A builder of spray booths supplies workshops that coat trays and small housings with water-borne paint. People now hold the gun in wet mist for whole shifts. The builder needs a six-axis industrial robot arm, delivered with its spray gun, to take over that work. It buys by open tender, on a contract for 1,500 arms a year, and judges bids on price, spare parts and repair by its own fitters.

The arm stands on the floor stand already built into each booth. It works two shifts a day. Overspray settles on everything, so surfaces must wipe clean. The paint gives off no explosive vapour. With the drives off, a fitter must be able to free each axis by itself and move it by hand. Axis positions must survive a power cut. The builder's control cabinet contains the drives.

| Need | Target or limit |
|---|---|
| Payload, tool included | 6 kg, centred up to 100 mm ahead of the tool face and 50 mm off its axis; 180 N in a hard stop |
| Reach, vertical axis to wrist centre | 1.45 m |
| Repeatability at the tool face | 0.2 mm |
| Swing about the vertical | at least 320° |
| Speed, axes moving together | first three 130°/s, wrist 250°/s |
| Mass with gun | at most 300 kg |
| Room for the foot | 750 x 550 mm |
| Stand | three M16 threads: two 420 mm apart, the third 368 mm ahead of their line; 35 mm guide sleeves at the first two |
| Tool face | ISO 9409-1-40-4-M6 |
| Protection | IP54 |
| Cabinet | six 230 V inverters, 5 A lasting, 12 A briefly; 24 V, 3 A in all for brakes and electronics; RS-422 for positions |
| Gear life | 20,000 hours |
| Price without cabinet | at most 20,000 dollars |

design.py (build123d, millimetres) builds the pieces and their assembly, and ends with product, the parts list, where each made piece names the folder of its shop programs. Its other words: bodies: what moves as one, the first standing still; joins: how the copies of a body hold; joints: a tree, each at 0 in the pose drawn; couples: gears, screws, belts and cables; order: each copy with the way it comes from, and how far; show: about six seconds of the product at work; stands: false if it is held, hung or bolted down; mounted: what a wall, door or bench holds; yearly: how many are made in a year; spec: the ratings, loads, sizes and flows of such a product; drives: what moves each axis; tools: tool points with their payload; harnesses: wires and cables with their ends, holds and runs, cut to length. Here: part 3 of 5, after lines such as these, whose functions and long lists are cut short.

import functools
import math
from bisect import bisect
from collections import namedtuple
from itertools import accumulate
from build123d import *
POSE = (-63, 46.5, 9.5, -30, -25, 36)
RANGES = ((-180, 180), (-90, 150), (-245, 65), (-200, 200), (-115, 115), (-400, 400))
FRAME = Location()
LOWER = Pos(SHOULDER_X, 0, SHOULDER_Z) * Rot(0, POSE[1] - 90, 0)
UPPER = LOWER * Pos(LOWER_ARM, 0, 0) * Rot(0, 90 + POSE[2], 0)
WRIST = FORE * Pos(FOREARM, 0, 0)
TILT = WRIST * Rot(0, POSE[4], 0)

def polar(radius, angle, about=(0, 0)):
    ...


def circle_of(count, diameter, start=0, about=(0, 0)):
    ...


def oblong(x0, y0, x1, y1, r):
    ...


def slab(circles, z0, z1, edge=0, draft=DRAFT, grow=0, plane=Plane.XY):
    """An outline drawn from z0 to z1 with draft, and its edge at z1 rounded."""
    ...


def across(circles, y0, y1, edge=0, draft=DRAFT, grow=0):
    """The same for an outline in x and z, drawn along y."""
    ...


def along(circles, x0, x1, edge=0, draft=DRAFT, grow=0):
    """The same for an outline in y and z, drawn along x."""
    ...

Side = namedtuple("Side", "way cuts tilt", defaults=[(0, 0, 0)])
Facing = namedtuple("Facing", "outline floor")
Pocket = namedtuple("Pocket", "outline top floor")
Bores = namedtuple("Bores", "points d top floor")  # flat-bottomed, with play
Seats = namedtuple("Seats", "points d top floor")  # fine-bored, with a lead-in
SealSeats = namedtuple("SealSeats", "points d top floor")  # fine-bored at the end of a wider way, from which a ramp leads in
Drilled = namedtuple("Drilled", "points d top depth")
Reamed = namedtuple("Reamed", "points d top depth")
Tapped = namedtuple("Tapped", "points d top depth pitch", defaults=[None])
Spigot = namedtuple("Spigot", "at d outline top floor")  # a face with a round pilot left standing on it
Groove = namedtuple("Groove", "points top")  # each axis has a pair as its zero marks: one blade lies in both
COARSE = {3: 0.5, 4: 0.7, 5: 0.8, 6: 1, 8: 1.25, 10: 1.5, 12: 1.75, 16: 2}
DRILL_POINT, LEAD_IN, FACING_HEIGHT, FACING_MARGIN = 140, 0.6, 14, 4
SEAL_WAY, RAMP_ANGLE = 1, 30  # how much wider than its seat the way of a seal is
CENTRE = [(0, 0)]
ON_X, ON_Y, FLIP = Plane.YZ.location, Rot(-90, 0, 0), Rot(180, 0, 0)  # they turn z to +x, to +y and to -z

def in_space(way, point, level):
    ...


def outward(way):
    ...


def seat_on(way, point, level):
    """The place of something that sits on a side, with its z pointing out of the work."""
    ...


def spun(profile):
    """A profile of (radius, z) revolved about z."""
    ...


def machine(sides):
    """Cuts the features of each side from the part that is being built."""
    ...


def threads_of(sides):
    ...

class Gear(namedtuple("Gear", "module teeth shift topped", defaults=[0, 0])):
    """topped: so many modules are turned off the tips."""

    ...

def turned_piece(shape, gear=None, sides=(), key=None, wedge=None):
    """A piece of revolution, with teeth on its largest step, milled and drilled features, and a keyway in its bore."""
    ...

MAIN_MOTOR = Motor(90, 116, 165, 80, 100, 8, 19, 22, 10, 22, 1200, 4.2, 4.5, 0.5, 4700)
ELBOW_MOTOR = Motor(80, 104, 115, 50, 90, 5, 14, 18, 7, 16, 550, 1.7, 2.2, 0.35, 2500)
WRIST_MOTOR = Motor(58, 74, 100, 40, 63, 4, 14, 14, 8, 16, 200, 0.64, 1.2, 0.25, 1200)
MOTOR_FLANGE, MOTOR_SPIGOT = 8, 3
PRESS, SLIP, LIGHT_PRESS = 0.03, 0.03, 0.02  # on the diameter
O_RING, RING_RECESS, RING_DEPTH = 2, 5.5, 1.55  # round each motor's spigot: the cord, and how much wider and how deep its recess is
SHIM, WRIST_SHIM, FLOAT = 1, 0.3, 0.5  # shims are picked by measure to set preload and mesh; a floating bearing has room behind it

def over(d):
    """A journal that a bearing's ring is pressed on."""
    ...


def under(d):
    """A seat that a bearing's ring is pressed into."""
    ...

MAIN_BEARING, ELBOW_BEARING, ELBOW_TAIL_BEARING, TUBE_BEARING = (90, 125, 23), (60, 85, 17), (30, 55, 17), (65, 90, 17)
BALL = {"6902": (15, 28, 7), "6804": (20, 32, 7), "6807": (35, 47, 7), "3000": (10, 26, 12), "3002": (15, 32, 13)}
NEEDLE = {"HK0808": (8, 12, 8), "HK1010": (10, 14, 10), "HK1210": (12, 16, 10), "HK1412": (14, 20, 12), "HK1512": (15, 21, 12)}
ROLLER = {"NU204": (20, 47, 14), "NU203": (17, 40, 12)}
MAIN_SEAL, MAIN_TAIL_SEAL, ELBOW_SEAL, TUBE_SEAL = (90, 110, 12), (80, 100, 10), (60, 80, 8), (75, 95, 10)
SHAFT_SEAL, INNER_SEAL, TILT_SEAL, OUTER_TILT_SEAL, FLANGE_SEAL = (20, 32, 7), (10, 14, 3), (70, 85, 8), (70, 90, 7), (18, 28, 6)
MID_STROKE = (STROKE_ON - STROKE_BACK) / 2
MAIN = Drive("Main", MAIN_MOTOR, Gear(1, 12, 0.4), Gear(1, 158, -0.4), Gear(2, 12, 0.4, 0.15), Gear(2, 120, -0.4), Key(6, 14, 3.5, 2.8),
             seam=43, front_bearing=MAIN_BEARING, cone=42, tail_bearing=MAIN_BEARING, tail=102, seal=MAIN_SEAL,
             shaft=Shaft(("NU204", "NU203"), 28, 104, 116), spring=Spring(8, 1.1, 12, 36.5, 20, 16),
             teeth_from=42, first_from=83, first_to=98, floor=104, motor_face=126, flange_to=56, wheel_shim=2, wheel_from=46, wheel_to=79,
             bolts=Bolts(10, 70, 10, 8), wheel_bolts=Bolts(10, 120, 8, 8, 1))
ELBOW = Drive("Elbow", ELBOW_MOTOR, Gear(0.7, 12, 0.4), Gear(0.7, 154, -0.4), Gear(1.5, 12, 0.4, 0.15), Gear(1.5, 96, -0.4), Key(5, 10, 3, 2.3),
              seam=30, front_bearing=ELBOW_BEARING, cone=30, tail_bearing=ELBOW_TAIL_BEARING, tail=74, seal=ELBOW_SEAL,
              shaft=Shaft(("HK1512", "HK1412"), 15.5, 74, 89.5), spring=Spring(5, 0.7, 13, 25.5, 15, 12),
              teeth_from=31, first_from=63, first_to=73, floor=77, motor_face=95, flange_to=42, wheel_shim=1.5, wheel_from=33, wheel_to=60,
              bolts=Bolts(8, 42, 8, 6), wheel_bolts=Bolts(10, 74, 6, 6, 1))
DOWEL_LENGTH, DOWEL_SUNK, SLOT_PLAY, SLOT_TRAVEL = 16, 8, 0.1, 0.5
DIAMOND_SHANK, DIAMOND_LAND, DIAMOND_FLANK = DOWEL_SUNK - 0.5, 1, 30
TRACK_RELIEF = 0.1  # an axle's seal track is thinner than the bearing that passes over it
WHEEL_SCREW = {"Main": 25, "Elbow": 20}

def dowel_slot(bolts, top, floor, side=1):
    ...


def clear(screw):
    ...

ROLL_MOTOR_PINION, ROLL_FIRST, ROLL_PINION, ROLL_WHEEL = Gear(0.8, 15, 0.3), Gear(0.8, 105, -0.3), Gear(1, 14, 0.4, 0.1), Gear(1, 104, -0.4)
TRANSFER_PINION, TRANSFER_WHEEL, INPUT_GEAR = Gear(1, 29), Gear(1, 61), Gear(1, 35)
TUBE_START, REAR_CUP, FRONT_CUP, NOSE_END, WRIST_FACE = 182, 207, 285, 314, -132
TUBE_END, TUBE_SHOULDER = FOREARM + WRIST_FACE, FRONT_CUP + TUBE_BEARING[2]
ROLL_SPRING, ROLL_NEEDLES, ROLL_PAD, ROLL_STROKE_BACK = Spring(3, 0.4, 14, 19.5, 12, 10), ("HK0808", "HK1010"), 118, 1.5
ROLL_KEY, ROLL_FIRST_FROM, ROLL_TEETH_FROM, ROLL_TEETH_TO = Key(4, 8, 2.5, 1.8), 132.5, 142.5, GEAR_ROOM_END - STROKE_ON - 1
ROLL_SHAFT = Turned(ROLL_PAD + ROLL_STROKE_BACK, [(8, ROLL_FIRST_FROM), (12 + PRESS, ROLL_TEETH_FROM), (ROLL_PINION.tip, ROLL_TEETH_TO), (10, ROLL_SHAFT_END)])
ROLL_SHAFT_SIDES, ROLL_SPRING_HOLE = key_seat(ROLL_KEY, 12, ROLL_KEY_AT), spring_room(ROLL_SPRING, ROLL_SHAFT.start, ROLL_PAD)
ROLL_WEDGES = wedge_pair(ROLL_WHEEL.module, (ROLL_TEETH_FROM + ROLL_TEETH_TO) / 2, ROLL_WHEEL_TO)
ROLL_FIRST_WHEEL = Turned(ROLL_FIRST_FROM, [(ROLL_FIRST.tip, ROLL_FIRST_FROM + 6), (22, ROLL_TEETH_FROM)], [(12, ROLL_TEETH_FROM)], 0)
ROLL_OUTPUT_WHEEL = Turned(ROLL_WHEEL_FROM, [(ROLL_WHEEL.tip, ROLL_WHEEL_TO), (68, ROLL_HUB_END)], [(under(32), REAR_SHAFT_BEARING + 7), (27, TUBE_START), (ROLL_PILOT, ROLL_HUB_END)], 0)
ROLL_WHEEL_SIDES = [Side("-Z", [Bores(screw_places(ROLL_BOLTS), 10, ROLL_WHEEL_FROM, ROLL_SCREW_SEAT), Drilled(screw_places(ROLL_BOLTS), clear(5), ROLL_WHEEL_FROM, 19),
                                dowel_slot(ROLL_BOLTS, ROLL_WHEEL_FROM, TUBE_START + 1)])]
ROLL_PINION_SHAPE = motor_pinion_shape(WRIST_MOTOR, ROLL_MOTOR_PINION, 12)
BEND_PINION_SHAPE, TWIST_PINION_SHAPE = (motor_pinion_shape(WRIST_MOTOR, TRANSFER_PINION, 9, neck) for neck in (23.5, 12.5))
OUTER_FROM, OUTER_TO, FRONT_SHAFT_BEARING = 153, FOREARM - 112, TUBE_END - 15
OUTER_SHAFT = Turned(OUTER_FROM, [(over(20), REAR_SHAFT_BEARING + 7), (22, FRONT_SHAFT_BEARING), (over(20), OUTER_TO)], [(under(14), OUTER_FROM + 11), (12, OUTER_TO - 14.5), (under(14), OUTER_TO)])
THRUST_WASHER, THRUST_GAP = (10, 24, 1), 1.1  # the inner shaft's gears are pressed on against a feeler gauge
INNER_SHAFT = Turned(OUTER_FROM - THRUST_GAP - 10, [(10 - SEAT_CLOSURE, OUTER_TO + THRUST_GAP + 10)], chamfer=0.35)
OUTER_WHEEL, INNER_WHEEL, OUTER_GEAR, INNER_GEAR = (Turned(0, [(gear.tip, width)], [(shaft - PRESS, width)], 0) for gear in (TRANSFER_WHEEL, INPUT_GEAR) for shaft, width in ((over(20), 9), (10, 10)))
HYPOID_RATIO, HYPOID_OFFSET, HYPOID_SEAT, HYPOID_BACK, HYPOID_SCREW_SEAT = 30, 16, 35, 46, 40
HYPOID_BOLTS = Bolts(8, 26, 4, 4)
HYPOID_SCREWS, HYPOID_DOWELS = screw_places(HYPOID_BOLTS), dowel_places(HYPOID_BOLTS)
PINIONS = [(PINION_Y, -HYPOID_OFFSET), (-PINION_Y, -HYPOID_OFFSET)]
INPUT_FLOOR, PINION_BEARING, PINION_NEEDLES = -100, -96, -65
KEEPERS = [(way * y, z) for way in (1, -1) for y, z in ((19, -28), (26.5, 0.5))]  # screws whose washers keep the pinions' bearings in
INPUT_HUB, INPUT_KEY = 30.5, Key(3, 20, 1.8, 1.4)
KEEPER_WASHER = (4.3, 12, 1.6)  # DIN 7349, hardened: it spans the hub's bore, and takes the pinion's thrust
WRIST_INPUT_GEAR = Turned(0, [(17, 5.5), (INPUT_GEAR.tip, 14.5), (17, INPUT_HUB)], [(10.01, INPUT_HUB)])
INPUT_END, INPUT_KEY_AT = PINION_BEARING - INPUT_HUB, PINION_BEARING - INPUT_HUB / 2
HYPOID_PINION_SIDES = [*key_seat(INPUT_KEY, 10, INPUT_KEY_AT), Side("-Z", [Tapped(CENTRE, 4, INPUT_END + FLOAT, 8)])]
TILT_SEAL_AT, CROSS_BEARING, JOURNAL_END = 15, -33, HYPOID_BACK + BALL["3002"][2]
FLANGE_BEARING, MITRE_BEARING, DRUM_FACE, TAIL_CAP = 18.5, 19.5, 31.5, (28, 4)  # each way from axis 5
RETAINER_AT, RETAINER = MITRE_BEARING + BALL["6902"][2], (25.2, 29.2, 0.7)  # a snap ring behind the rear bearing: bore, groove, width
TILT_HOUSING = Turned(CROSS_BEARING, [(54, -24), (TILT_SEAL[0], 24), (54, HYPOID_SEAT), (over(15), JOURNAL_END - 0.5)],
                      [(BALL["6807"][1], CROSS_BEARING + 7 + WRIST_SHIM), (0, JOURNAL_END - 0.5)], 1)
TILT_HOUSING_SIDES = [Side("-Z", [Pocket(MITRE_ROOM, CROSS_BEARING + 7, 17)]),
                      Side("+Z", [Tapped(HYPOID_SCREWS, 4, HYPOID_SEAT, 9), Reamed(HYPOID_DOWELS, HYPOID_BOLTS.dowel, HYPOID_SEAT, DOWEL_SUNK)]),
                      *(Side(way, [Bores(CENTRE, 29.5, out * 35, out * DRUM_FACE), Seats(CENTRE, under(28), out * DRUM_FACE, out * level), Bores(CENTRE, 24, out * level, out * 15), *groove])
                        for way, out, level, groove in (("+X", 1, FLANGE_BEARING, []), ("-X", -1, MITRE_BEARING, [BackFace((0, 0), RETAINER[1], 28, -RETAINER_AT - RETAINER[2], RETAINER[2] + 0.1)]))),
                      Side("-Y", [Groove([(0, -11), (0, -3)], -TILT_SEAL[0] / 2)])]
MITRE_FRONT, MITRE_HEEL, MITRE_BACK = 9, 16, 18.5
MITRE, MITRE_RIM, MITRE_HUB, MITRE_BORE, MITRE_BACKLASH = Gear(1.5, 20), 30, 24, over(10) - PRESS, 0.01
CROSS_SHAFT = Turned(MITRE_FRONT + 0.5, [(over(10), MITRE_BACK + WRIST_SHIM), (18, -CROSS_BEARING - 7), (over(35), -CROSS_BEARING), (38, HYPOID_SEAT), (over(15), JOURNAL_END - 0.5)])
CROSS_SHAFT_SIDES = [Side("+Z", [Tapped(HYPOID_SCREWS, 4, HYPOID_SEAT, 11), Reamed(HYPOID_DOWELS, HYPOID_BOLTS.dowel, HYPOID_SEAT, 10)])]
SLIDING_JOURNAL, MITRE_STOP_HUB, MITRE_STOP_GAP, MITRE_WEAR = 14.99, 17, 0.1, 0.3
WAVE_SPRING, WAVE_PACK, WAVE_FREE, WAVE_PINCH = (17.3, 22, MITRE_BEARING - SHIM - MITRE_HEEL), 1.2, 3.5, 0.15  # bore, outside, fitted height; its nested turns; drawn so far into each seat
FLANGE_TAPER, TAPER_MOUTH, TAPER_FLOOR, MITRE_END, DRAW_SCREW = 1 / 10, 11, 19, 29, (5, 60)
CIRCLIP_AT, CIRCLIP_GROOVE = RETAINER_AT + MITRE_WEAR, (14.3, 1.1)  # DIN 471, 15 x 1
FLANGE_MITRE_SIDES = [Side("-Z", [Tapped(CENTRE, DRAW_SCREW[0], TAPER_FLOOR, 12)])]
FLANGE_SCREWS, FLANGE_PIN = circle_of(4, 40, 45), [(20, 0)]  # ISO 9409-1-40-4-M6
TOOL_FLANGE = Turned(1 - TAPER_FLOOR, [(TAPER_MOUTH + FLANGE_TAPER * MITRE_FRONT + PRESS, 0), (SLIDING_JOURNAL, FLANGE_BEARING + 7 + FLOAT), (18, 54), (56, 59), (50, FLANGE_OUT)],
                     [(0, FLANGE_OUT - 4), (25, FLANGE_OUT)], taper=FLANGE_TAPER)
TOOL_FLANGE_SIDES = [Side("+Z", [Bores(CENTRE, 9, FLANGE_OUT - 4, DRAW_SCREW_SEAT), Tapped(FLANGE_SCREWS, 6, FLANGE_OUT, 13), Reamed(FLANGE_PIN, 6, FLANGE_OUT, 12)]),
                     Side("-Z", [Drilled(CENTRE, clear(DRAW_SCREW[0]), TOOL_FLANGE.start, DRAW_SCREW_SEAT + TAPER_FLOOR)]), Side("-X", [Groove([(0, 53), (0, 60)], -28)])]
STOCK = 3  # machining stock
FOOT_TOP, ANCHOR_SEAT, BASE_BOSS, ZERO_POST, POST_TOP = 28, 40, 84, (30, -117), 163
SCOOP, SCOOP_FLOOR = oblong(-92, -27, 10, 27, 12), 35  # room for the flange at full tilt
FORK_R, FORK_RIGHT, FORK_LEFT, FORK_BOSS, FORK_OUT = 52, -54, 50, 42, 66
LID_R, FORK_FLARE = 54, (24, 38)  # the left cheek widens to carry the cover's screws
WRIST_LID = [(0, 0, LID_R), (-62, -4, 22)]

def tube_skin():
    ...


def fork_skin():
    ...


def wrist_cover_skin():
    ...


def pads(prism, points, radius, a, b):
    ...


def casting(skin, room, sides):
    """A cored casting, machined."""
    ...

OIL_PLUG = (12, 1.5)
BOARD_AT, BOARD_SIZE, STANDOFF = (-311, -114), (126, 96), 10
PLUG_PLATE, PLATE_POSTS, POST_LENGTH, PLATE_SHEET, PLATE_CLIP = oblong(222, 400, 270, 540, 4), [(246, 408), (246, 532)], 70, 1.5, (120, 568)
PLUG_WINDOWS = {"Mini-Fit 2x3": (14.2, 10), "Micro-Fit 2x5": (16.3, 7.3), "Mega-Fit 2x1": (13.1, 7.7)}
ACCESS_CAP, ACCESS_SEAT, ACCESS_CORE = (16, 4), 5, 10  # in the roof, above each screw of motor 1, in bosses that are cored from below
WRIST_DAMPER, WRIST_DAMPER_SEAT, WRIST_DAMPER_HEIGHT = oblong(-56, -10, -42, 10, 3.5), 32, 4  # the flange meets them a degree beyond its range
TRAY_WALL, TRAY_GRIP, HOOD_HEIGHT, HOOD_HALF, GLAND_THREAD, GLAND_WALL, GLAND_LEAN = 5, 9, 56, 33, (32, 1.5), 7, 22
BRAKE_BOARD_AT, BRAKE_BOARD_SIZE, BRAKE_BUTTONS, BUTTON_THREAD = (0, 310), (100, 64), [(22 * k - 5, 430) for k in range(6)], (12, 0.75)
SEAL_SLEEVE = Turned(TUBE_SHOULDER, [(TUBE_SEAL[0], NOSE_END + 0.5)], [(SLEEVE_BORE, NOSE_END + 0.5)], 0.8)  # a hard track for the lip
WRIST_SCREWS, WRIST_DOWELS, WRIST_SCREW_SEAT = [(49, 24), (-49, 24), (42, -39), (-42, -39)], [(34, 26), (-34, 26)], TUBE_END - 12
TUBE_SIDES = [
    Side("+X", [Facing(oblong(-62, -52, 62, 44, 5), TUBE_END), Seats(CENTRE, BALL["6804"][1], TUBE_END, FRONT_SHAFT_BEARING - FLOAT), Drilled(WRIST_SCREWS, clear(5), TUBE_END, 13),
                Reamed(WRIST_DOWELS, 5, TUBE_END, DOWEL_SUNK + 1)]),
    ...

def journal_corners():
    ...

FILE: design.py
def tube_room():
    return ON_X * spun([(0, TUBE_START - STOCK - 1), (17, TUBE_START - STOCK - 1), (17, 210), (21, 222), (23, NOSE_END), (42, NOSE_END + 18), (39, 420), (13.5, FRONT_SHAFT_BEARING - 6),
                        (13.5, TUBE_END + 3), (0, TUBE_END + 3)])


def make_forearm_tube():
    with BuildPart() as tube:
        add(tube_skin())
        split(bisect_by=Plane.YZ.offset(NOSE_END + 0.5))
        with BuildSketch():
            Polygon(*((x, r) for r, x in journal_corners()), (NOSE_END + 0.5, 0), (TUBE_START, 0), align=None)
        revolve(axis=Axis.X)
        add(tube_room(), mode=Mode.SUBTRACT)
        machine(TUBE_SIDES)
    return tube.part


def make_seal_sleeve():
    return turned_piece(SEAL_SLEEVE)


def make_roll_pinion_shaft():
    return turned_piece(ROLL_SHAFT, ROLL_PINION, [*ROLL_SHAFT_SIDES, Side("-Z", [ROLL_SPRING_HOLE])], wedge=ROLL_WEDGES[0])


def make_roll_first_wheel():
    return turned_piece(ROLL_FIRST_WHEEL, ROLL_FIRST, key=ROLL_KEY)


def make_roll_wheel():
    return turned_piece(ROLL_OUTPUT_WHEEL, ROLL_WHEEL, ROLL_WHEEL_SIDES, wedge=ROLL_WEDGES[1])


def make_roll_motor_pinion():
    return turned_piece(ROLL_PINION_SHAPE, ROLL_MOTOR_PINION)


def make_bend_motor_pinion():
    return turned_piece(BEND_PINION_SHAPE, TRANSFER_PINION)


def make_twist_motor_pinion():
    return turned_piece(TWIST_PINION_SHAPE, TRANSFER_PINION)


def make_outer_shaft():
    return turned_piece(OUTER_SHAFT)


def make_inner_shaft():
    return turned_piece(INNER_SHAFT)


def make_outer_shaft_wheel():
    return turned_piece(OUTER_WHEEL, TRANSFER_WHEEL)


def make_inner_shaft_wheel():
    return turned_piece(INNER_WHEEL, TRANSFER_WHEEL)


def make_outer_shaft_gear():
    return turned_piece(OUTER_GEAR, INPUT_GEAR)


def make_inner_shaft_gear():
    return turned_piece(INNER_GEAR, INPUT_GEAR)


# ---------------------------------------------------------------- wrist
INPUT_CHAMBER = [(0, 0, 22), (*PINIONS[1], 20.5), (*PINIONS[0], 20.5)]
WRIST_LID_SCREWS, WRIST_LID_GRIP = [*(polar(LID_R - 4.5, a) for a in (-100, -35, 35, 100)), (-68, -4)], 7
# The bore of axis 5 narrows in steps. Each seal passes the oil ways, the pinion's hole and the slot untouched, meets a ramp, and is pressed against a shoulder
LID_PILOT, SLOT_HALF, OUTER_SEAT = OUTER_TILT_SEAL[1] + SEAL_WAY, 13, TILT_SEAL_AT + OUTER_TILT_SEAL[2] + 2
# Oil goes in at the hollow's plug; those of the input gears' chamber and of the cover let air or oil out as the wrist is turned. Those two
Plug = namedtuple("Plug", "way at seat depth")
WRIST_FILLER, INPUT_PLUG, COVER_PLUG = Plug("-Y", (-71, 15), -59, 24), Plug("+Y", (-116, 4), 58, 32), Plug("+Y", (36, 0), 61, 18)
FORK_SLOT, OIL_HOLLOW = oblong(-34, -SLOT_HALF, 70, SLOT_HALF, 12), oblong(-81, -38, -52, 38, 8)
OIL_WAYS = [oblong(way * 32 - 5, 6, way * 32 + 5, 22, 4) for way in (1, -1)]


def plug_cuts(plug):
    return [Bores([plug.at], 14, plug.seat + math.copysign(6, plug.seat), plug.seat), Tapped([plug.at], 8, plug.seat, plug.depth, 1)]


FORK_SIDES = [
    Side("-X", [Facing(oblong(-62, -52, 62, 44, 5), WRIST_FACE), Pocket(INPUT_CHAMBER, WRIST_FACE, INPUT_FLOOR),
                Seats(PINIONS, under(BALL["3000"][1]), INPUT_FLOOR, PINION_BEARING + BALL["3000"][2] + WRIST_SHIM),
                Bores(PINIONS, 20, PINION_BEARING + BALL["3000"][2], PINION_NEEDLES - 1), Seats(PINIONS, NEEDLE["HK1210"][1] - LIGHT_PRESS, PINION_NEEDLES - 1, PINION_NEEDLES + 10),
                Bores(KEEPERS, 13, INPUT_FLOOR, PINION_BEARING), Drilled(PINIONS, 13, PINION_NEEDLES + 10, 22),
                Tapped(WRIST_SCREWS, 5, WRIST_FACE, 15), Reamed(WRIST_DOWELS, 5, WRIST_FACE, DOWEL_SUNK), Tapped(KEEPERS, 4, PINION_BEARING, 10)]),
    Side("+Y", [Pocket([(x, z, r + 1.5) for x, z, r in WRIST_LID], 64, FORK_LEFT), Seats(CENTRE, LID_PILOT, FORK_LEFT, OUTER_SEAT), SealSeats(CENTRE, OUTER_TILT_SEAL[1], OUTER_SEAT, TILT_SEAL_AT),
                Bores(CENTRE, TILT_SEAL[1] + SEAL_WAY, TILT_SEAL_AT, -SLOT_HALF - FLOAT), SealSeats(CENTRE, TILT_SEAL[1], -SLOT_HALF - FLOAT, -TILT_SEAL_AT - TILT_SEAL[2]),
                Bores(CENTRE, 82, -TILT_SEAL_AT - TILT_SEAL[2], -HYPOID_BACK), Seats(CENTRE, under(BALL["3002"][1]), -HYPOID_BACK, -JOURNAL_END - WRIST_SHIM), Bores(CENTRE, 26, -JOURNAL_END, -JOURNAL_END - 1),
                Tapped(WRIST_LID_SCREWS, 4, FORK_LEFT, 11), *plug_cuts(INPUT_PLUG)]),
    Side("-Y", [Bores(CENTRE, 62, -FORK_OUT - 3, 0.5 - FORK_OUT), Bores(CENTRE, 42, -FORK_OUT, 1.5 - FORK_OUT), *plug_cuts(WRIST_FILLER),
                Bores([(-63, -14)], 12, -60, -54), Tapped([(-63, -14)], 5, -54, 8), Bores([(-106, -41)], 8, -60, -46), Groove([(-106, 5), (-85, 5)], -58.5)]),
    *(Side(way, [Pocket(FORK_SLOT, out * (FORK_R + 1), floor), Pocket(WRIST_DAMPER, out * (SCOOP_FLOOR + 2), out * WRIST_DAMPER_SEAT), *marks])
      for way, out, floor, marks in (("+Z", 1, -1, [Groove([(0, -12), (0, -22)], FORK_R)]), ("-Z", -1, 0, [Tapped([(-117, -15)], 5, -51, 7)]))),
    Side("+X", [Groove([(-22, 0), (-34, 0)], FORK_R - 0.5)])]


def fork_room():
    """The bore of axis 5, the chamber of the input gears, and a hollow above the pinions that joins this chamber to both hypoid wheels' rooms"""
    with BuildPart() as room:
        add(across([(0, 0, 38.5)], FORK_LEFT + 6, 3 - HYPOID_BACK, 4, 0))
        add(along(INPUT_CHAMBER, WRIST_FACE - STOCK, INPUT_FLOOR - STOCK, 3, 0, -STOCK))
        add(slab(OIL_HOLLOW, 0, SCOOP_FLOOR - 8, 4, 0))
        add([*pads(along, [(0, 9)], 8, INPUT_FLOOR - STOCK - 4, -70), *(along(way, -65, -25, draft=0) for way in OIL_WAYS)])
    return room.part


def make_wrist_fork():
    return casting(fork_skin(), fork_room(), FORK_SIDES)


WRIST_COVER_SIDES = [
    Side("-Y", [Facing(WRIST_LID, HYPOID_BACK), Spigot((0, 0), LID_PILOT - SLIP, WRIST_LID, HYPOID_BACK, FORK_LEFT), Seats(CENTRE, under(BALL["3002"][1]), HYPOID_BACK, JOURNAL_END + WRIST_SHIM),
                Bores(CENTRE, 26, JOURNAL_END, JOURNAL_END + 1), Drilled(WRIST_LID_SCREWS, clear(4), FORK_LEFT, WRIST_LID_GRIP + 1)]),
    Side("+Y", [Bores(WRIST_LID_SCREWS, 10, FORK_OUT, FORK_LEFT + WRIST_LID_GRIP), *plug_cuts(COVER_PLUG)])]


def wrist_cover_room():
    return across([(0, 0, 13)], HYPOID_BACK - 3, JOURNAL_END - 2, 3, 4)


def make_wrist_cover():
    return casting(wrist_cover_skin(), wrist_cover_room(), WRIST_COVER_SIDES)


def make_wrist_input_gear():
    return turned_piece(WRIST_INPUT_GEAR, INPUT_GEAR, key=INPUT_KEY)


def make_tilt_housing():
    return turned_piece(TILT_HOUSING, sides=TILT_HOUSING_SIDES)


def make_cross_shaft():
    return turned_piece(CROSS_SHAFT, sides=CROSS_SHAFT_SIDES)


def make_tool_flange():
    return turned_piece(TOOL_FLANGE, sides=TOOL_FLANGE_SIDES)


MITRE_CONE = MITRE.module * MITRE.teeth / math.sqrt(2)  # from the apex, at the origin, to the heel


def on_heel(height, side=0):
    """A point of the back cone, so far above the pitch cone."""
    return Vector((MITRE_CONE + height) / math.sqrt(2), side, (MITRE_CONE - height) / math.sqrt(2))


def mitre_flank():
    """One flank of a gap on the back cone, as (height, half width) from the root upward."""
    spur = Gear(MITRE.module, MITRE.teeth * math.sqrt(2))
    points = [polar(r := MITRE_CONE + h * MITRE.module, 180 / spur.teeth - spur.half_tooth(r, MITRE_BACKLASH)) for h in (-1.25, -0.8, 0.1, 1.2)]
    return [(x - MITRE_CONE, y) for x, y in points]


def mitre_blank():
    tip = on_heel(MITRE.module)
    return [(tip.X * MITRE_FRONT / tip.Z, MITRE_FRONT), (MITRE_RIM / 2, tip.Z * MITRE_RIM / 2 / tip.X)]


def mitre_piece(back, drilled=()):
    """back: the half section from the heel round to the toe."""
    sides = [[on_heel(h, way * w) for h, w in mitre_flank()] for way in (1, -1)]
    sections = [Wire([*(Edge.make_three_point_arc(*(p * k for p in side[1:])) for side in sides), *(Edge.make_line(side[0] * k, side[1] * k) for side in sides),
                      *(Edge.make_line(sides[0][i] * k, sides[1][i] * k) for i in (0, -1))]) for k in (0.5, 1.15)]
    with BuildPart() as gear:
        with BuildSketch(Plane.XZ):
            Polygon(*mitre_blank(), (MITRE_RIM / 2, MITRE_HEEL), *back, align=None)
        revolve(axis=Axis.Z)
        with PolarLocations(0, MITRE.teeth):
            add(Solid.make_loft(sections, ruled=True), mode=Mode.SUBTRACT)
        machine(drilled)
    return gear.part


def make_mitre_gear():
    return mitre_piece([(MITRE_HUB / 2, MITRE_HEEL), (MITRE_HUB / 2, MITRE_BACK), (MITRE_BORE / 2, MITRE_BACK), (MITRE_BORE / 2, MITRE_FRONT)])


def mitre_journal(stock=0):
    r, stop = SLIDING_JOURNAL / 2 + stock, MITRE_BEARING - SHIM - MITRE_STOP_GAP
    return [(MITRE_STOP_HUB / 2, MITRE_HEEL), (MITRE_STOP_HUB / 2, stop), (r, stop), (r, MITRE_END - 0.3), (r - 0.3, MITRE_END)]


def mitre_taper(stock=0):
    return [(TAPER_MOUTH / 2 - stock - FLANGE_TAPER / 2 * (z - MITRE_FRONT), z) for z in (TAPER_FLOOR, MITRE_FRONT)]


def make_flange_mitre_gear():
    (d, width), journal = CIRCLIP_GROOVE, mitre_journal()
    r = journal[2][0]
    groove = [(r, CIRCLIP_AT), (d / 2, CIRCLIP_AT), (d / 2, CIRCLIP_AT + width), (r, CIRCLIP_AT + width)]
    return mitre_piece([*journal[:3], *groove, *journal[3:], (0, MITRE_END), (0, TAPER_FLOOR), *mitre_taper()], FLANGE_MITRE_SIDES)


# ---------------------------------------------------------------- gun bracket
BRACKET_T, BRACKET_HALF, BRACKET_LEG, BRACKET_TIP, BRACKET_SIDE, BRACKET_PIN_HOLE = 4, 28, 122, 12, 30, 6.2
GUN_SCREWS, LEG_WINDOW, LEG_WINDOW_D = [(-4, 92), (-4, 112)], (-11, 35), 12  # across and along the leg


def bracket_leg():
    """The leg's outline, as (across, along)."""
    return [(-BRACKET_HALF, 0), (BRACKET_HALF, 0), (BRACKET_HALF, 20), (BRACKET_TIP - 4, 84), (BRACKET_TIP - 4, BRACKET_LEG), (-BRACKET_TIP - 4, BRACKET_LEG), (-BRACKET_TIP - 4, 84), (-BRACKET_HALF, 20)]


def make_gun_bracket():
    inside, outside = -BRACKET_SIDE, -BRACKET_SIDE - BRACKET_T
    with BuildPart() as bracket:
        with BuildSketch(Plane.XZ):
            Polygon((BRACKET_HALF, 0), (BRACKET_HALF, BRACKET_T), (inside, BRACKET_T), (inside, BRACKET_LEG), (outside, BRACKET_LEG), (outside, 0), align=None)
            fillet(vertices().sort_by_distance((outside, 0))[0], 2 * BRACKET_T)
            fillet(vertices().sort_by_distance((inside, BRACKET_T))[0], BRACKET_T)
        extrude(amount=BRACKET_HALF, both=True)
        with BuildSketch(Plane.YZ):
            Polygon(*bracket_leg(), align=None)
            with Locations(*GUN_SCREWS):
                Circle(clear(6) / 2, mode=Mode.SUBTRACT)
            with Locations(LEG_WINDOW):
                Circle(LEG_WINDOW_D / 2, mode=Mode.SUBTRACT)
        extrude(amount=50, both=True, mode=Mode.INTERSECT)
        with Locations(*FLANGE_SCREWS):
            Hole(clear(6) / 2)
        with Locations(*FLANGE_PIN):
            Hole(BRACKET_PIN_HOLE / 2)
    return bracket.part


# ---------------------------------------------------------------- bought parts
def revolved(*profile, socket=None, hexagon=None):
    """A profile of (radius, z); socket and hexagon: (across flats, from z, to z)."""
    with BuildPart() as piece:
        with BuildSketch(Plane.XZ):
            Polygon(*profile, align=None)
        revolve(axis=Axis.Z)
        for flats, mode in ((hexagon, Mode.ADD), (socket, Mode.SUBTRACT)):
            if flats:
                with BuildSketch(Plane.XY.offset(flats[1])):
                    RegularPolygon(flats[0] / 2, 6, major_radius=False)
                    if profile[0][0]:
                        Circle(profile[0][0], mode=Mode.SUBTRACT)
                extrude(amount=flats[2] - flats[1], mode=mode)
    return piece.part


def ring(bore, outside, width):
    return revolved((bore / 2, 0), (outside / 2, 0), (outside / 2, width), (bore / 2, width))


def o_ring(bore):
    with BuildPart() as piece:
        Torus((bore + O_RING) / 2, O_RING / 2)
    return piece.part


CAP_HEADS = {3: (5.5, 2.5), 4: (7, 3), 5: (8.5, 4), 6: (10, 5), 8: (13, 6), 10: (16, 8), 12: (18, 10), 16: (24, 14)}  # ISO 4762: head, key
BUTTON_HEADS = {3: (5.7, 2), 4: (7.6, 2.5), 5: (9.5, 3), 6: (10.5, 4)}  # ISO 7380


def screw(standard, d, length):
    shank = [(0, -length), (0.4 * d, -length), (d / 2, 0.1 * d - length), (d / 2, 0)]
    if standard == "ISO4017":
        return revolved(*shank, (d / 2, 1), (0, 1), hexagon=(1.5 * d, 0, 0.625 * d))
    if standard == "ISO7380":
        head, key = BUTTON_HEADS[d]
        return revolved(*shank, (head / 2, 0), (head / 2, 0.08 * d), (0.4 * head, 0.32 * d), (0.2 * head, 0.55 * d), (0, 0.55 * d), socket=(key, 0.2 * d, d))
    head, key = CAP_HEADS[d]
    return revolved(*shank, (head / 2, 0), (head / 2, 0.9 * d), (head / 2 - 0.1 * d, d), (0, d), socket=(key, d / 2, d))


def dowel(d, length):
    return revolved((0, 0), (0.42 * d, 0), (d / 2, 1), (d / 2, length - 1), (0.42 * d, length), (0, length))


def diamond_pin(d):
    """A round shank, and a head that bears only on two lands, which look along y."""
    shank, head, land, slope = (d + LIGHT_PRESS) / 2, (d - SLIP) / 2, DIAMOND_LAND / 2, math.tan(math.radians(DIAMOND_FLANK))
    tip = math.sqrt(head ** 2 - land ** 2) + land / slope
    with BuildPart() as piece:
        add(revolved((0, 0), (0.42 * d, 0), (shank, 1), (shank, DIAMOND_SHANK), (head, DIAMOND_SHANK), (head, DOWEL_LENGTH - 1), (0.42 * d, DOWEL_LENGTH), (0, DOWEL_LENGTH)))
        with BuildSketch(Plane.XY.offset(DIAMOND_SHANK)):
            Circle(d)
            Polygon((tip * slope, 0), (0, tip), (-tip * slope, 0), (0, -tip), align=None, mode=Mode.SUBTRACT)
        extrude(amount=DOWEL_LENGTH, mode=Mode.SUBTRACT)
    return piece.part


def parallel_key(key):
    with BuildPart() as piece:
        with BuildSketch(Plane.YZ):
            SlotOverall(key.length, key.width, rotation=90)
        extrude(amount=key.width)
    return piece.part


def ball_rings(bore, outside, width, split=0.32):
    """The outer ring is drawn with its cage and its balls, which run in the inner ring's groove."""
    r, race = (bore + split * (outside - bore)) / 2, (outside - 0.28 * (outside - bore)) / 2
    groove = [(r - deep * (outside - bore), z * width) for deep, z in ((0, 0.72), (0.05, 0.6), (0.05, 0.4), (0, 0.28))]
    return (revolved((r + 0.3, 0.2), (race, 0.2), (race, 0), (outside / 2 - 0.3, 0), (outside / 2, 0.3), (outside / 2, width - 0.3), (outside / 2 - 0.3, width),
                     (race, width), (race, width - 0.2), (r + 0.3, width - 0.2), *((a + 0.02, z) for a, z in groove)),
            revolved((bore / 2, 0), (bore / 2, width), (r, width), *groove, (r, 0)))


def taper_rings(bore, outside, width):
    """The cup's back lies on z = 0; the cone is drawn with its rollers."""
    def at(share, z):
        return ((bore + share * (outside - bore)) / 2, z * width)
    return (revolved(at(0.62, 0), at(0.96, 0), at(1, 0.03), at(1, 0.8), at(0.86, 0.8)),
            revolved(at(0, 0.02), at(0.22, 0.02), at(0.22, 0.1), at(0.645, 0.1), at(0.855, 0.8), at(0.55, 0.87), at(0.55, 1), at(0, 1)))


def roller_rings(bore, outside, width):
    """The outer ring is drawn with its rollers, which run on the plain inner ring."""
    track, ribs = ((bore + share * (outside - bore)) / 2 for share in (0.23, 0.68))
    return (revolved((track + 0.02, 0.2 * width), (ribs, 0.2 * width), (ribs, 0), (outside / 2 - 0.3, 0), (outside / 2, 0.3), (outside / 2, width - 0.3), (outside / 2 - 0.3, width),
                     (ribs, width), (ribs, 0.8 * width), (track + 0.02, 0.8 * width)),
            Pos(0, 0, -MID_STROKE) * ring(bore, 2 * track, width))


def wave_spring(bore, outside, height, waves=3):
    """Its nested turns are drawn as one"""
    swing = (height - WAVE_PACK) / 2 + WAVE_PINCH
    with BuildPart() as spring:
        for angle in range(-30, 330, 10):
            with BuildSketch(Plane.XZ.rotated((0, 0, angle))):
                with Locations(((bore + outside) / 4, height / 2 + swing * math.cos(math.radians(waves * angle)))):
                    Rectangle((outside - bore) / 2, WAVE_PACK)
        loft()
    return spring.part


def circlip(groove, band=2.2, lug=3.6, gap=3.3):
    r = groove / 2
    with BuildPart() as clip:
        with BuildSketch():
            with Locations((0, 0.2 * band)):
                Circle(r + 0.8 * band)
            Rectangle(3 * gap, r + lug, align=(Align.CENTER, Align.MAX))
            Circle(r + lug, mode=Mode.INTERSECT)
            Circle(r, mode=Mode.SUBTRACT)
            Rectangle(gap, groove, align=(Align.CENTER, Align.MAX), mode=Mode.SUBTRACT)
            with Locations(*(polar(r + lug / 2, a) for a in (-112, -68))):
                Circle(0.85, mode=Mode.SUBTRACT)
        extrude(amount=1)
    return clip.part


def snap_ring(bore, outside, width, gap=4.5):
    with BuildPart() as piece:
        add(ring(bore, outside, width))
        Box(outside, gap, 3 * width, align=(Align.MIN, Align.CENTER, Align.CENTER), mode=Mode.SUBTRACT)
    return piece.part


def needle_rings(bore, outside, width):
    r, lip = outside / 2, bore / 2 + 0.5
    return (revolved((lip, 0), (r, 0), (r, width), (lip, width), (lip, width - 0.6), (r - 0.5, width - 0.6), (r - 0.5, 0.6), (lip, 0.6)),
            revolved((bore / 2, 0.7), (r - 0.55, 0.7), (r - 0.55, width - 0.7), (bore / 2, width - 0.7)))


def lip_seal(shaft, outside, width):
    """The air side lies on z = 0."""
    section = [(0.93, 0), (1, 0.1), (1, 0.9), (0.93, 1), (0.72, 1), (0.72, 0.28), (0.36, 0.28), (0.32, 0.5), (0.48, 0.6), (0.48, 0.8), (0.3, 0.95), (0, 0.72), (0.24, 0.28), (0.26, 0)]
    return revolved(*(((shaft + a * (outside - shaft)) / 2, b * width) for a, b in section))


def end_cap(d, width):
    return revolved((0, width - 1), (d / 2 - 2, width - 1), (d / 2 - 2, 0), (d / 2 - 0.4, 0), (d / 2, 0.8), (d / 2, width), (0, width))


def screw_plug(d, length, collar):
    return revolved((0, -length), (d / 2 - 1, -length), (d / 2, 1 - length), (d / 2, 0), (collar / 2, 0), (collar / 2, 3), (0, 3), socket=(d / 2, -2, 3))


def motor_sockets(motor):
    """The mouths of the power and the resolver socket, with z pointing out. The small motors have them at the back, the others on a shelf at the side."""
    if motor is WRIST_MOTOR:
        return [Pos(0, y, motor.length) for y in (-11, 11)]
    return [Pos(motor.square / 2 - 34, y, motor.length - 10) * ON_X for y in (-12, 12)]


def servo_case(motor):
    """The flange lies on z = 0, with the shaft below it; windings, brake and resolver follow one another above."""
    with BuildPart() as case:
        for z0, z1, less in ((0, MOTOR_FLANGE, 0), (MOTOR_FLANGE, 0.6 * motor.length, 8), (0.6 * motor.length, motor.length, 4)):
            with BuildSketch(Plane.XY.offset(z0)):
                Rectangle(motor.square, motor.square)
                Circle((motor.corner - less) / 2, mode=Mode.INTERSECT)
                with PolarLocations(motor.circle / 2, 4, 45):
                    if not z0:
                        Circle(clear(motor.screw) / 2, mode=Mode.SUBTRACT)
                    else:
                        with Locations((10, 0)):
                            SlotCenterToCenter(20, 2 * motor.screw + 2, mode=Mode.SUBTRACT)
            extrude(amount=z1 - z0)
        Cylinder(motor.spigot / 2, MOTOR_SPIGOT, align=(Align.CENTER, Align.CENTER, Align.MAX))
        chamfer(edges().sort_by(Axis.Z)[0], LEAD_IN)
        add(spun(rotor_profile(motor, 0.05)), mode=Mode.SUBTRACT)
        if motor is not WRIST_MOTOR:
            with Locations((motor.square / 2, 0, motor.length)):
                Box(68, motor.square + 2, 40, mode=Mode.SUBTRACT)
        for place, size in zip(motor_sockets(motor), PLUG_WINDOWS.values()):
            with Locations(place):
                Box(*size, 19, mode=Mode.SUBTRACT)
    return case.part


def rotor_profile(motor, gap=0):
    r, magnets = motor.stub / 2 + gap, 0.27 * motor.square + 10 * gap
    return [(0, -motor.stub_length), (r, -motor.stub_length), (r, 16 - gap), (magnets, 16 - gap), (magnets, 0.55 * motor.length + gap), (r, 0.55 * motor.length + gap),
            (r, motor.length - 24 + gap), (0, motor.length - 24 + gap)]


def servo_rotor(motor):
    with BuildPart() as rotor:
        add(spun(rotor_profile(motor)))
        with Locations((0, 0, -motor.stub_length)):
            Cylinder(motor.bore / 2, 2 * motor.bore_depth, mode=Mode.SUBTRACT)
    return rotor.part


def hypoid_wheel():
    """Along axis 5, from the wrist's middle plane; the teeth face inward."""
    with BuildPart() as wheel:
        add(revolved((7.51, HYPOID_SEAT), (27, HYPOID_SEAT), (27, 39), (30, 39), (30, 37.4), (40, 37.6), (40, HYPOID_BACK - 1), (9, HYPOID_BACK - 1), (9, HYPOID_BACK), (7.51, HYPOID_BACK)))
        machine([Side("+Z", [Bores(HYPOID_SCREWS, 7.6, HYPOID_BACK, HYPOID_SCREW_SEAT), Drilled(HYPOID_SCREWS, clear(4), HYPOID_BACK, 12),
                            *(dowel_slot(HYPOID_BOLTS, HYPOID_BACK, HYPOID_SEAT - 1, side) for side in (1, -1))])])
    return wheel.part


def hypoid_pinion():
    """Along the forearm, from axis 5."""
    shoulder, end = PINION_BEARING + BALL["3000"][2], INPUT_END + FLOAT
    with BuildPart() as pinion:
        add(revolved((0, end), (4.5, end), (5, end + 0.5), (5, PINION_BEARING), (over(10) / 2, PINION_BEARING), (over(10) / 2, shoulder), (6, shoulder), (6, -38), (5, -27), (0, -27)))
        machine(HYPOID_PINION_SIDES)
    return pinion.part


CLIP_BORE, BRANCH_CLIP_BORE, CLIP_WIDTH, CLIP_REACH, CLIP_TAB = 25, 19, 15, 22, 1.6


def p_clip(width, bore=CLIP_BORE):
    """Its screw stands at the origin; the cable runs along y."""
    with BuildPart() as clip:
        with BuildSketch(Plane.XZ):
            with Locations((-7, 0)):
                Rectangle(CLIP_REACH + 9, CLIP_TAB, align=(Align.MIN, Align.MIN))
            with Locations((CLIP_REACH, bore / 2 + 2.5)):
                Circle(bore / 2 + 2.4)
                Circle(bore / 2, mode=Mode.SUBTRACT)
        extrude(amount=width / 2, both=True)
        Hole(clear(5) / 2)
    return clip.part

def battery_pack():
    with BuildPart() as pack:
        with BuildSketch():
            RectangleRounded(86, 20, 4)
            with Locations(*circle_of(2, 74)):
                Circle(clear(4) / 2, mode=Mode.SUBTRACT)
        extrude(amount=CLIP_TAB)
        with BuildSketch():
            RectangleRounded(58, 19, 3)
        extrude(amount=BATTERY_HEIGHT)
    return pack.part


GLAND_LENGTH, SOCKET_DEPTH, BUTTON_DEPTH = 38, 22, 18
BATTERY_HEIGHT = 47  # three AA cells, 14.5 x 50.5, lie one above the other
GUN_AXIS, GUN_BACK, GUN_NOSE = (-7, 32), 82, 130
GUN_INLET, COUPLING_OUTLET = Plane((5, 2, GUN_BACK - 5), z_dir=(0.1, 0.3, -0.9)).location, Plane((-5, -6, 29), z_dir=(-0.35, -0.45, 0.82)).location


def hose_coupling():
    """The booth's air and paint plug in at its side."""
    with BuildPart() as coupling:
        add(revolved((0, -10), (4, -10), (4, 0), (12, 0), (12, 18), (10, 20), (0, 20)))
        with Locations(COUPLING_OUTLET):
            Cylinder(9.5, 16, align=(Align.CENTER, Align.CENTER, Align.MAX))
        machine([Side("-X", [Bores([(-4.5, 7), (4.5, 7)], 6, -13, -2)])])
    return coupling.part


def spray_gun():
    """In the bracket's coordinates: the manifold lies against the leg, and the gun sprays along z."""
    with BuildPart() as gun:
        add(slab(oblong(-BRACKET_SIDE, -17, 12, 26, 4), GUN_BACK, GUN_NOSE - 4, draft=0))
        with Locations(GUN_AXIS):
            add(revolved((0, 74), (8, 74), (8, 88), (22, 88), (25, 91), (25, GUN_NOSE - 3), (22, GUN_NOSE), (0, GUN_NOSE)))
        with Locations(GUN_INLET):
            Cylinder(9.5, 14, align=(Align.CENTER, Align.CENTER, Align.MAX))
        machine(GUN_SIDES)
    return gun.part


GUN_SIDES = [Side("-X", [Tapped(GUN_SCREWS, 6, -BRACKET_SIDE, 12)])]
ORANGE = "#e07a30 paint"
PIECES, MODELS = {}, {}


def bought(name, what, model, finish=None, material=None, grams=None, threads=None):
    PIECES[name] = {key: value for key, value in (("bought", what), ("finish", finish), ("material", material), ("grams", grams), ("threads", threads)) if value}
    MODELS[name] = model


def male(d, pitch, length):
    return [{"male": True, "d": d, "pitch": pitch, "from": [0, 0, 0], "to": [0, 0, -length]}]


def bearing_pair(name, what, rings, size):
    for k, half in enumerate(("outer", "inner")):
        bought(f"Bearing {name} {half}", what, lambda k=k: rings(*size)[k], "ground steel", "bearing steel 100Cr6")


def sized(size):
    return " x ".join(f"{v:g}" for v in size)


# Screws go in with locking compound, which also seals the threads that run through a wall. Those on serrated washers go in dry, into masked threads:
# the earth screws, and two of each cover on a gasket, which bond it. Their heads are painted after the bonding test.
SCREWS = {"Axle screw": ("ISO4762", 10, 45, None), "Main wheel screw": ("ISO4762", 8, WHEEL_SCREW["Main"], None),
          "Gear cover screw": ("ISO4762", 8, 25, ORANGE), "Main motor screw": ("ISO4762", 8, 20, None), "Motor cover screw": ("ISO4762", 6, 20, ORANGE),
          "Stop bolt": ("ISO4762", 10, 25, "zinc steel"), "Elbow axle screw": ("ISO4762", 8, 40, None), "Elbow wheel screw": ("ISO4762", 6, WHEEL_SCREW["Elbow"], None),
          "Elbow cover screw": ("ISO4762", 6, 20, ORANGE), "Elbow motor screw": ("ISO4762", 5, 16, None), "Wrist motor screw": ("ISO4762", 4, 20, None),
          "Nose screw": ("ISO4762", 8, 70, ORANGE), "Roll wheel screw": ("ISO4762", 5, 25, None), "Wrist screw": ("ISO4762", 5, 25, ORANGE),
          "Hypoid screw": ("ISO4762", 4, 12, None), "Wrist cover screw": ("ISO4762", 4, 16, ORANGE), "Keeper screw": ("ISO7380", 4, 8, None),
          "Lid screw": ("ISO7380", 5, 12, ORANGE), "Clip screw": ("ISO7380", 5, 10, "zinc steel"), "Blank plate screw": ("ISO7380", 4, 10, "zinc steel"),
          "Pinion keeper screw": ("ISO7380", 4, 10, None), "Battery screw": ("ISO7380", 4, 8, "zinc steel"), "Draw screw": ("ISO4762", *DRAW_SCREW, None),
          "Board screw": ("ISO7380", 3, 6, "zinc steel"), "Earth screw": ("ISO7380", 6, 10, "zinc steel"), "Tool screw": ("ISO4762", 6, 12, "zinc steel")}
ANCHOR_WASHER = (17, 30, 3)
ANCHOR_GRIP = ANCHOR_SEAT - 1 + ANCHOR_WASHER[2]  # the bolts are drawn down to the floor, without their ends in the site's stand
CLASS_12_9 = ("Axle screw", "Elbow axle screw", "Main wheel screw", "Elbow wheel screw", "Hypoid screw", "Draw screw", "Stop bolt")  # the stop bolt is coated with zinc flake
SERRATED = {4: (4.3, 8, 0.5), 5: (5.3, 10, 0.6), 6: (6.4, 11, 0.7)}  # DIN 6798 A, pressed flat
WASHERS = {4: "Serrated washer 4", 5: "Serrated washer 5", 6: "Earth washer"}
SEALS = {"Main seal": MAIN_SEAL, "Main tail seal": MAIN_TAIL_SEAL, "Elbow seal": ELBOW_SEAL, "Tube seal": TUBE_SEAL, "Drive shaft seal": SHAFT_SEAL,
         "Inner shaft seal": INNER_SEAL, "Tilt seal": TILT_SEAL, "Outer tilt seal": OUTER_TILT_SEAL, "Flange seal": FLANGE_SEAL}
TAPER = {"32918": MAIN_BEARING, "32912": ELBOW_BEARING, "32913": TUBE_BEARING, "32006": ELBOW_TAIL_BEARING}


def list_bought():
    part = functools.partial
    for name, (standard, d, length, finish) in SCREWS.items():
        bought(name, f"{standard} M{d}x{length}" + " 12.9" * (name in CLASS_12_9), part(screw, standard, d, length), finish or "blackened steel")
    for d, name in WASHERS.items():
        bought(name, f"serrated lock washer DIN 6798 A for M{d}, zinc plated", part(ring, *SERRATED[d]), "zinc steel", "spring steel")
    for d in (4, 5, 6, 8):
        bought(f"Dowel {d}", f"ISO2338 {d}x{DOWEL_LENGTH}", part(dowel, d, DOWEL_LENGTH))
    for d in (5, 6, 8):
        bought(f"Diamond pin {d}", f"diamond locating pin {d} x {DOWEL_LENGTH}, hardened and ground, shank {d + LIGHT_PRESS:g}, head {d - SLIP:g} with {DIAMOND_LAND} mm lands", part(diamond_pin, d),
               "ground steel", "bearing steel 100Cr6")
    for name, size in SEALS.items():
        bought(name, f"rotary shaft seal {sized(size)}, FKM", part(lip_seal, size[0] - TRACK_RELIEF * (size in (MAIN_SEAL, ELBOW_SEAL)), *size[1:]), "black rubber", "rubber FKM")
    for name, size in TAPER.items():
        bearing_pair(name, f"taper roller bearing {name}, {sized(size)}", taper_rings, size)
    for name, size in BALL.items():
        kind = "double-row angular contact ball bearing" if name[0] == "3" else "ball bearing"
        bearing_pair(name, f"{kind} {name}, {sized(size)}" + ", 2RS, sealed and greased" * (name == "6804"), ball_rings, size)
    for name, size in ROLLER.items():
        bearing_pair(name, f"cylindrical roller bearing {name}, {sized(size)}", roller_rings, size)
    for name, size in NEEDLE.items():
        bearing_pair(name, f"needle roller bearing with drawn cup and cage, open, {sized(size)} ({name})", needle_rings, size)
    for name, motor in (("Main", MAIN_MOTOR), ("Elbow", ELBOW_MOTOR), ("Wrist", WRIST_MOTOR)):
        what = f"AC servo motor {motor.square} mm, 230 V {motor.watts} W, {motor.torque} N m, up to 6000 rpm, with resolver, thermistor, 24 V brake and shaft seal"
        bought(f"{name} motor", what, part(servo_case, motor), "black paint", "aluminium 6061-T6", 0.75 * motor.grams)
        bought(f"{name} motor rotor", what, part(servo_rotor, motor), "bright steel", "steel C45", 0.25 * motor.grams)
        bought(f"{name} motor O-ring", f"ORING {motor.spigot}x{O_RING}", part(o_ring, motor.spigot), "black rubber", "rubber NBR")
    for name, (bore, outside, thick) in (("Main shim", (90, 110, SHIM)), ("Elbow shim", (60, 75, SHIM)), ("Wrist shim", (22, 32, WRIST_SHIM)),
                                         ("Cross bearing shim", (40, 47, WRIST_SHIM)), ("Pinion shim", (19, 26, WRIST_SHIM)), ("Mitre shim", (10, 16, WRIST_SHIM)), ("Flange shim", (15, 22, SHIM))):
        bought(name, f"shim ring {sized((bore, outside, thick))}, steel", part(ring, bore + 0.1, outside - 0.1, thick), "bright steel", "steel DC01")
    for name, spring in (("Main", MAIN.spring), ("Elbow", ELBOW.spring), ("Roll", ROLL_SPRING)):
        d, length = spring.outside, spring.plunger
        bought(f"{name} plunger", f"hardened dowel pin {d} m6 x {length}, steel, ISO 8734", part(dowel, d, length), "ground steel", "bearing steel 100Cr6")
    for name, key in (("Main key", MAIN.key), ("Elbow key", ELBOW.key), ("Roll key", ROLL_KEY), ("Wrist key", INPUT_KEY)):
        bought(name, f"round-ended feather key {key.width} x {key.width} x {key.length} to DIN 6885", part(parallel_key, key), "bright steel", "steel C45")
    bought("Circlip", f"shaft circlip DIN 471 15 x 1, groove {sized(CIRCLIP_GROOVE)}", part(circlip, CIRCLIP_GROOVE[0]), "blackened steel", "spring steel")
    bought("Bearing retainer", f"flat wire snap ring for a 28 bore, light series, groove {RETAINER[1]}, {RETAINER[2]} thick", part(snap_ring, *RETAINER), "blackened steel", "spring steel")
    bought("Mitre spring", f"nested wave spring {sized(WAVE_SPRING[:2])}, four turns, {WAVE_FREE} free, 150 N at {WAVE_SPRING[2]}", part(wave_spring, *WAVE_SPRING), "bright steel", "spring steel")
    for name in ("Circlip", "Bearing retainer", "Mitre spring"):
        PIECES[name]["flexible"] = True
    # The two hypoid sets are mirror images. They are drawn without teeth
    for axis, hands in (("Bend", "right-hand pinion and left-hand wheel"), ("Twist", "left-hand pinion and right-hand wheel")):
        for half, model, sides in (("wheel", hypoid_wheel, []), ("pinion", hypoid_pinion, HYPOID_PINION_SIDES)):
            bought(f"{axis} hypoid {half}", f"hypoid reducer set {HYPOID_RATIO}:1, {hands}, wheel 80, offset {HYPOID_OFFSET}, hardened and lapped", model, "ground steel",
                   "case-hardening steel 16MnCr5", threads=threads_of(sides))
    for name, size in (("Access cap", ACCESS_CAP), ("Tail cap", TAIL_CAP), ("Core cap", (40, 7))):
        bought(name, f"rubber-covered sealing cap {sized(size)}", part(end_cap, *size), "black rubber", "rubber NBR")
    for name, finish in (("Oil plug", ORANGE), ("Air port plug", "zinc steel")):
        bought(name, "screw plug DIN908 M12x1.5 with bonded seal", part(screw_plug, 12, 10, 17), finish, "mild steel S235", 12, male(*OIL_PLUG, 10))
    bought("Wrist oil plug", "screw plug DIN908 M8x1 with bonded seal", part(screw_plug, 8, 8, 12), ORANGE, "mild steel S235", 5, male(8, 1, 8))
    bought("Anchor bolt", "foundation bolt M16 with hexagon head, 8.8, zinc plated", part(screw, "ISO4017", 16, ANCHOR_GRIP), "zinc steel", "steel C45")
    bought("Anchor washer", "ISO7089 M16", part(ring, *ANCHOR_WASHER), "zinc steel")
    for name in ("Keeper washer", "Pinion keeper"):
        bought(name, f"heavy washer DIN 7349 for M4, {sized(KEEPER_WASHER[1:])}, hardened to 300 HV", part(ring, *KEEPER_WASHER), "blackened steel", "steel C45")
    bought("Thrust washer", f"hardened thrust washer {sized(THRUST_WASHER)} (AS1024)", part(ring, THRUST_WASHER[0] + 0.1, *THRUST_WASHER[1:]), "ground steel", "bearing steel 100Cr6")
    for name, (d, length, stud, flats), grams in (("Standoff", (3, STANDOFF, 6, 5.5), 2.2), ("Plate post", (5, POST_LENGTH, 9, 8), 33)):
        bought(name, f"brass hexagon spacer M{d} x {length} with a {stud} mm stud", part(standoff, d, length, stud, flats), "brass", "brass", grams,
               male(d, COARSE[d], stud) + threads_of(standoff_sides(d, length)))
    for name, bore, grams in (("Harness clip", CLIP_BORE, 18), ("Branch clip", BRANCH_CLIP_BORE, 15)):
        bought(name, f"rubber-lined P-clip {bore} x {CLIP_WIDTH}", part(p_clip, CLIP_WIDTH, bore), "zinc steel", "mild steel S235", grams)
    bought("Hose guide", f"nylon guide eye for hoses, {CLIP_BORE} x 9", part(p_clip, 9), "white plastic", "PA6", 3)  # sold as a P-clip; it is too wide to grip, and the hoses slide
    bought("Hose coupling", "twin push-in union for two 6 mm hoses, angled, with an M8 mounting stud", hose_coupling, "nickel", "aluminium 6061-T6", 35, male(8, COARSE[8], 10))
    bought("Battery", "lithium battery pack 10.8 V 2.6 Ah, primary, with fuse and leads", battery_pack, "blue plastic", "ABS", 60)
    bought("Hose gland", "conduit gland NW29, M32x1.5, with strain relief",
           part(revolved, (13, -12), (16, -12), (16, 0), (19, 0), (19, 8), (21.5, 10), (21.5, GLAND_LENGTH), (17.5, GLAND_LENGTH), (17.5, 12), (13, 10), hexagon=(39, 0, 8)),
           "black plastic", "PA6", 40, male(*GLAND_THREAD, 12))
    for name, what, d, grams in (("Power", "30-pole, 500 V 13 A", 36, 190), ("Signal", "8-pole, 60 V 2 A", 20, 50)):
        bought(f"{name} socket", f"circular panel socket M{d}x1.5, {what}, with O-ring, and solder cups in an insert that snaps in from behind",
               part(revolved, (0, -SOCKET_DEPTH), (d / 2 - 2, -SOCKET_DEPTH), (d / 2 - 2, -11), (d / 2, -11), (d / 2, 18), (d / 2 - 3, 18), (d / 2 - 3, 8), (0, 8), hexagon=(d + 6, 0, 5)),
               "nickel", "brass", grams, male(d, 1.5, 11))
    bought("Brake button", "panel push button 12 mm, momentary, flush, 24 V 2 A, with O-ring and leads",
           part(revolved, (0, -BUTTON_DEPTH), (5, -BUTTON_DEPTH), (5, -12), (6, -12), (6, 0), (7, 0), (7, 1.5), (4.5, 1.5), (4.5, 1.7), (0, 1.7)),
           "stainless steel", "stainless steel 304", 7, male(*BUTTON_THREAD, 12))
    bought("Spray gun", "automatic air spray gun with manifold", spray_gun, "#1560b8 paint", "aluminium 6061-T6", 420, threads_of(GUN_SIDES))
    bought("Air cap", "automatic air spray gun with manifold", part(revolved, (1, 0), (20, 0), (20, 10), (12, 14), (4, 14), (3, 18), (1, 18)), "black plastic", "acetal (POM)", 30)


def standoff_sides(d, length):
    return [Side("+Z", [Tapped(CENTRE, d, length, 2 * d)])]


def standoff(d, length, stud, flats):
    with BuildPart() as piece:
        add(revolved((0, -stud), (d / 2, -stud), (d / 2, 1), (0, 1), hexagon=(flats, 0, length)))
        machine(standoff_sides(d, length))
    return piece.part


MADE = {("cast iron", ORANGE): ["Base", "Frame", "Turn gear cover", "Shoulder gear cover"],
        ("aluminium A356", ORANGE): ["Frame motor cover", "Lower arm", "Elbow housing", "Elbow gear cover", "Elbow motor cover", "Elbow nose", "Forearm tube", "Wrist fork", "Wrist cover"],
        ("steel DC01", ORANGE): ["Box lid", "Bottom plate"], ("steel DC01", "black paint"): ["Blank plate"], ("stainless steel 304", "stainless steel"): ["Gun bracket"],
        ("rubber NBR", "black rubber"): ["Blank gasket", "Frame gasket", "Elbow gasket"], ("foam", "black rubber"): ["Box gasket", "Bottom gasket"],  # closed-cell chloroprene foam
        ("rubber NBR", "#b8a860 plastic"): ["Shoulder damper", "Elbow damper", "Wrist damper"],
        ("ABS", "#e07a30 plastic"): ["Shoulder cap", "Elbow cap"], ("FR4", "green plastic"): ["Measurement board", "Brake board"], ("mild steel S235", "zinc steel"): ["Shoulder stop"],
        ("alloy steel 42CrMo4", "bright steel"): ["Main axle", "Elbow axle", "Outer shaft", "Cross shaft"], ("alloy steel 42CrMo4", "nickel"): ["Tilt housing", "Tool flange"],
        ("structural steel S355", "blackened steel"): ["Shoulder pressure ring", "Elbow pressure ring"], ("PA6", "black plastic"): ["Cable liner"],
        ("spring steel", "bright steel"): ["Main preload spring", "Elbow preload spring", "Roll preload spring", "Thrust pad"],
        ("hardened shaft steel", "ground steel"): ["Inner shaft"], ("steel DC01", "bright steel"): ["Main wheel shim", "Elbow wheel shim"], ("steel DC01", "zinc steel"): ["Plug plate"],
        ("case-hardening steel 16MnCr5", "ground steel"): [
            *(f"{axis} {kind}" for axis in ("Main", "Elbow", "Roll") for kind in ("wheel", "pinion shaft", "first wheel", "motor pinion")), "Bend motor pinion", "Twist motor pinion",
            "Outer shaft wheel", "Inner shaft wheel", "Outer shaft gear", "Inner shaft gear", "Wrist input gear", "Mitre gear", "Flange mitre gear", "Seal sleeve"]}
PIECES.update({name: {"folder": name.lower().replace(" ", "_"), "material": material, "finish": finish} for (material, finish), names in MADE.items() for name in names})
list_bought()

# ---------------------------------------------------------------- where each copy sits, and in what order it goes in
PLACES, BODIES, JOINS, JOINTS, COUPLES, DRIVES = {}, {"base": []}, [], [], [], []


def point(place, x=0, y=0, z=0):
    return [round(v, 4) for v in (place * Pos(x, y, z)).position]


def heading(place, x=0, y=0, z=1):
    return [round(v, 6) for v in (place * Pos(x, y, z)).position - place.position]


def up(place, z):
    return place * Pos(0, 0, z)


def one(piece, body, place, held_in=None, by="press"):
    """Places a copy, joins it to another if one is named, and gives its name."""
    PLACES.setdefault(piece, []).append(place)
    name = f"{piece}-{len(PLACES[piece])}"
    BODIES.setdefault(body, []).append(name)
    if held_in:
        JOINS.append([name, held_in, by])
    return name


def many(piece, body, frame, way, points, level, held_in=None):
    return [one(piece, body, frame * seat_on(way, p, level), held_in) for p in points]


def bearing(name, place, housing, shaft):
    """housing, shaft: the body, and the copy that the ring is pressed to."""
    return [one(f"Bearing {name} {half}", body, place, *held) for half, (body, *held) in (("outer", housing), ("inner", shaft))]


def put(copies, frame=None, way="+Z", travel=60):
    step = {"put": [copies] if isinstance(copies, str) else copies}
    return step | {"from": heading(frame, *outward(way)), "travel": travel} if frame is not None else step


def led_in(step, frame, *moves):
    """The same step by several straight moves, from its place outward."""
    return {"put": step["put"], "path": [heading(frame, *move) for move in moves]}


def fasten(piece, body, frame, way, points, level, held_in=None):
    return put(many(piece, body, frame, way, points, level, held_in), frame, way, SCREWS[piece][2] + 10 if piece in SCREWS else 20)


def bond(piece, body, frame, way, points, level):
    """The steps for a set of screws whose last two lie on serrated washers."""
    d, plain, bonding = SCREWS[piece][1], points[:-2], points[-2:]
    steps = [fasten(WASHERS[d], body, frame, way, bonding, level), fasten(piece, body, frame, way, bonding, level + int(way[0] + "1") * SERRATED[d][2])]
    return steps + [fasten(piece, body, frame, way, plain, level)] * bool(plain)


def pin(d, body, frame, way, points, face, held_in):
    return fasten(f"Dowel {d}", body, frame, way, points, face - int(way[0] + "1") * DOWEL_SUNK, held_in)


def locate(d, body, frame, way, points, face, held_in):
    """The steps for a round dowel at the first point, and at the second a diamond pin with its lands across the line between them."""
    near, far = (in_space(way, p, face) for p in points)
    seat = frame * Plane(far, near - far, outward(way)).location
    return [pin(d, body, frame, way, points[:1], face, held_in), put(one(f"Diamond pin {d}", body, up(seat, -DOWEL_SUNK), held_in), frame, way, 20)]


def group(name, steps, *way_in):
    return [{"group": name, "steps": steps}, put(f"@{name}", *way_in)]


def hinge(name, on, place, moves=None, **more):
    JOINTS.append({"name": name, "type": "hinge", "on": on, "moves": moves or name, "at": point(place), "axis": heading(place), **more})


def mesh(follows, drive, ratio, between, **more):
    COUPLES.append({"follows": follows, "drive": drive, "ratio": ratio, "between": between, **more})


LINKS = ["base", "frame", "lower arm", "elbow", "forearm", "tilt", "flange"]
for n, axis in enumerate((FRAME, LOWER * ON_Y, UPPER * ON_Y, UPPER * ON_X, WRIST * ON_Y, TILT * ON_X)):
    hinge(f"axis {n + 1}", LINKS[n], up(axis, (220, -70, -60, 250, 0, 0)[n]), LINKS[n + 1], range=[end - POSE[n] for end in RANGES[n]])
SPUR_YIELD, HYPOID_YIELD, OVERLOAD, LASTING_SHARE = 0.95, 0.6, 2.4, 0.6
GEARING_BEARS = (1100, 1100, 300, 75, 40, 16)  # N m for a moment, by teeth, bearings and fits; the controller limits the current to it
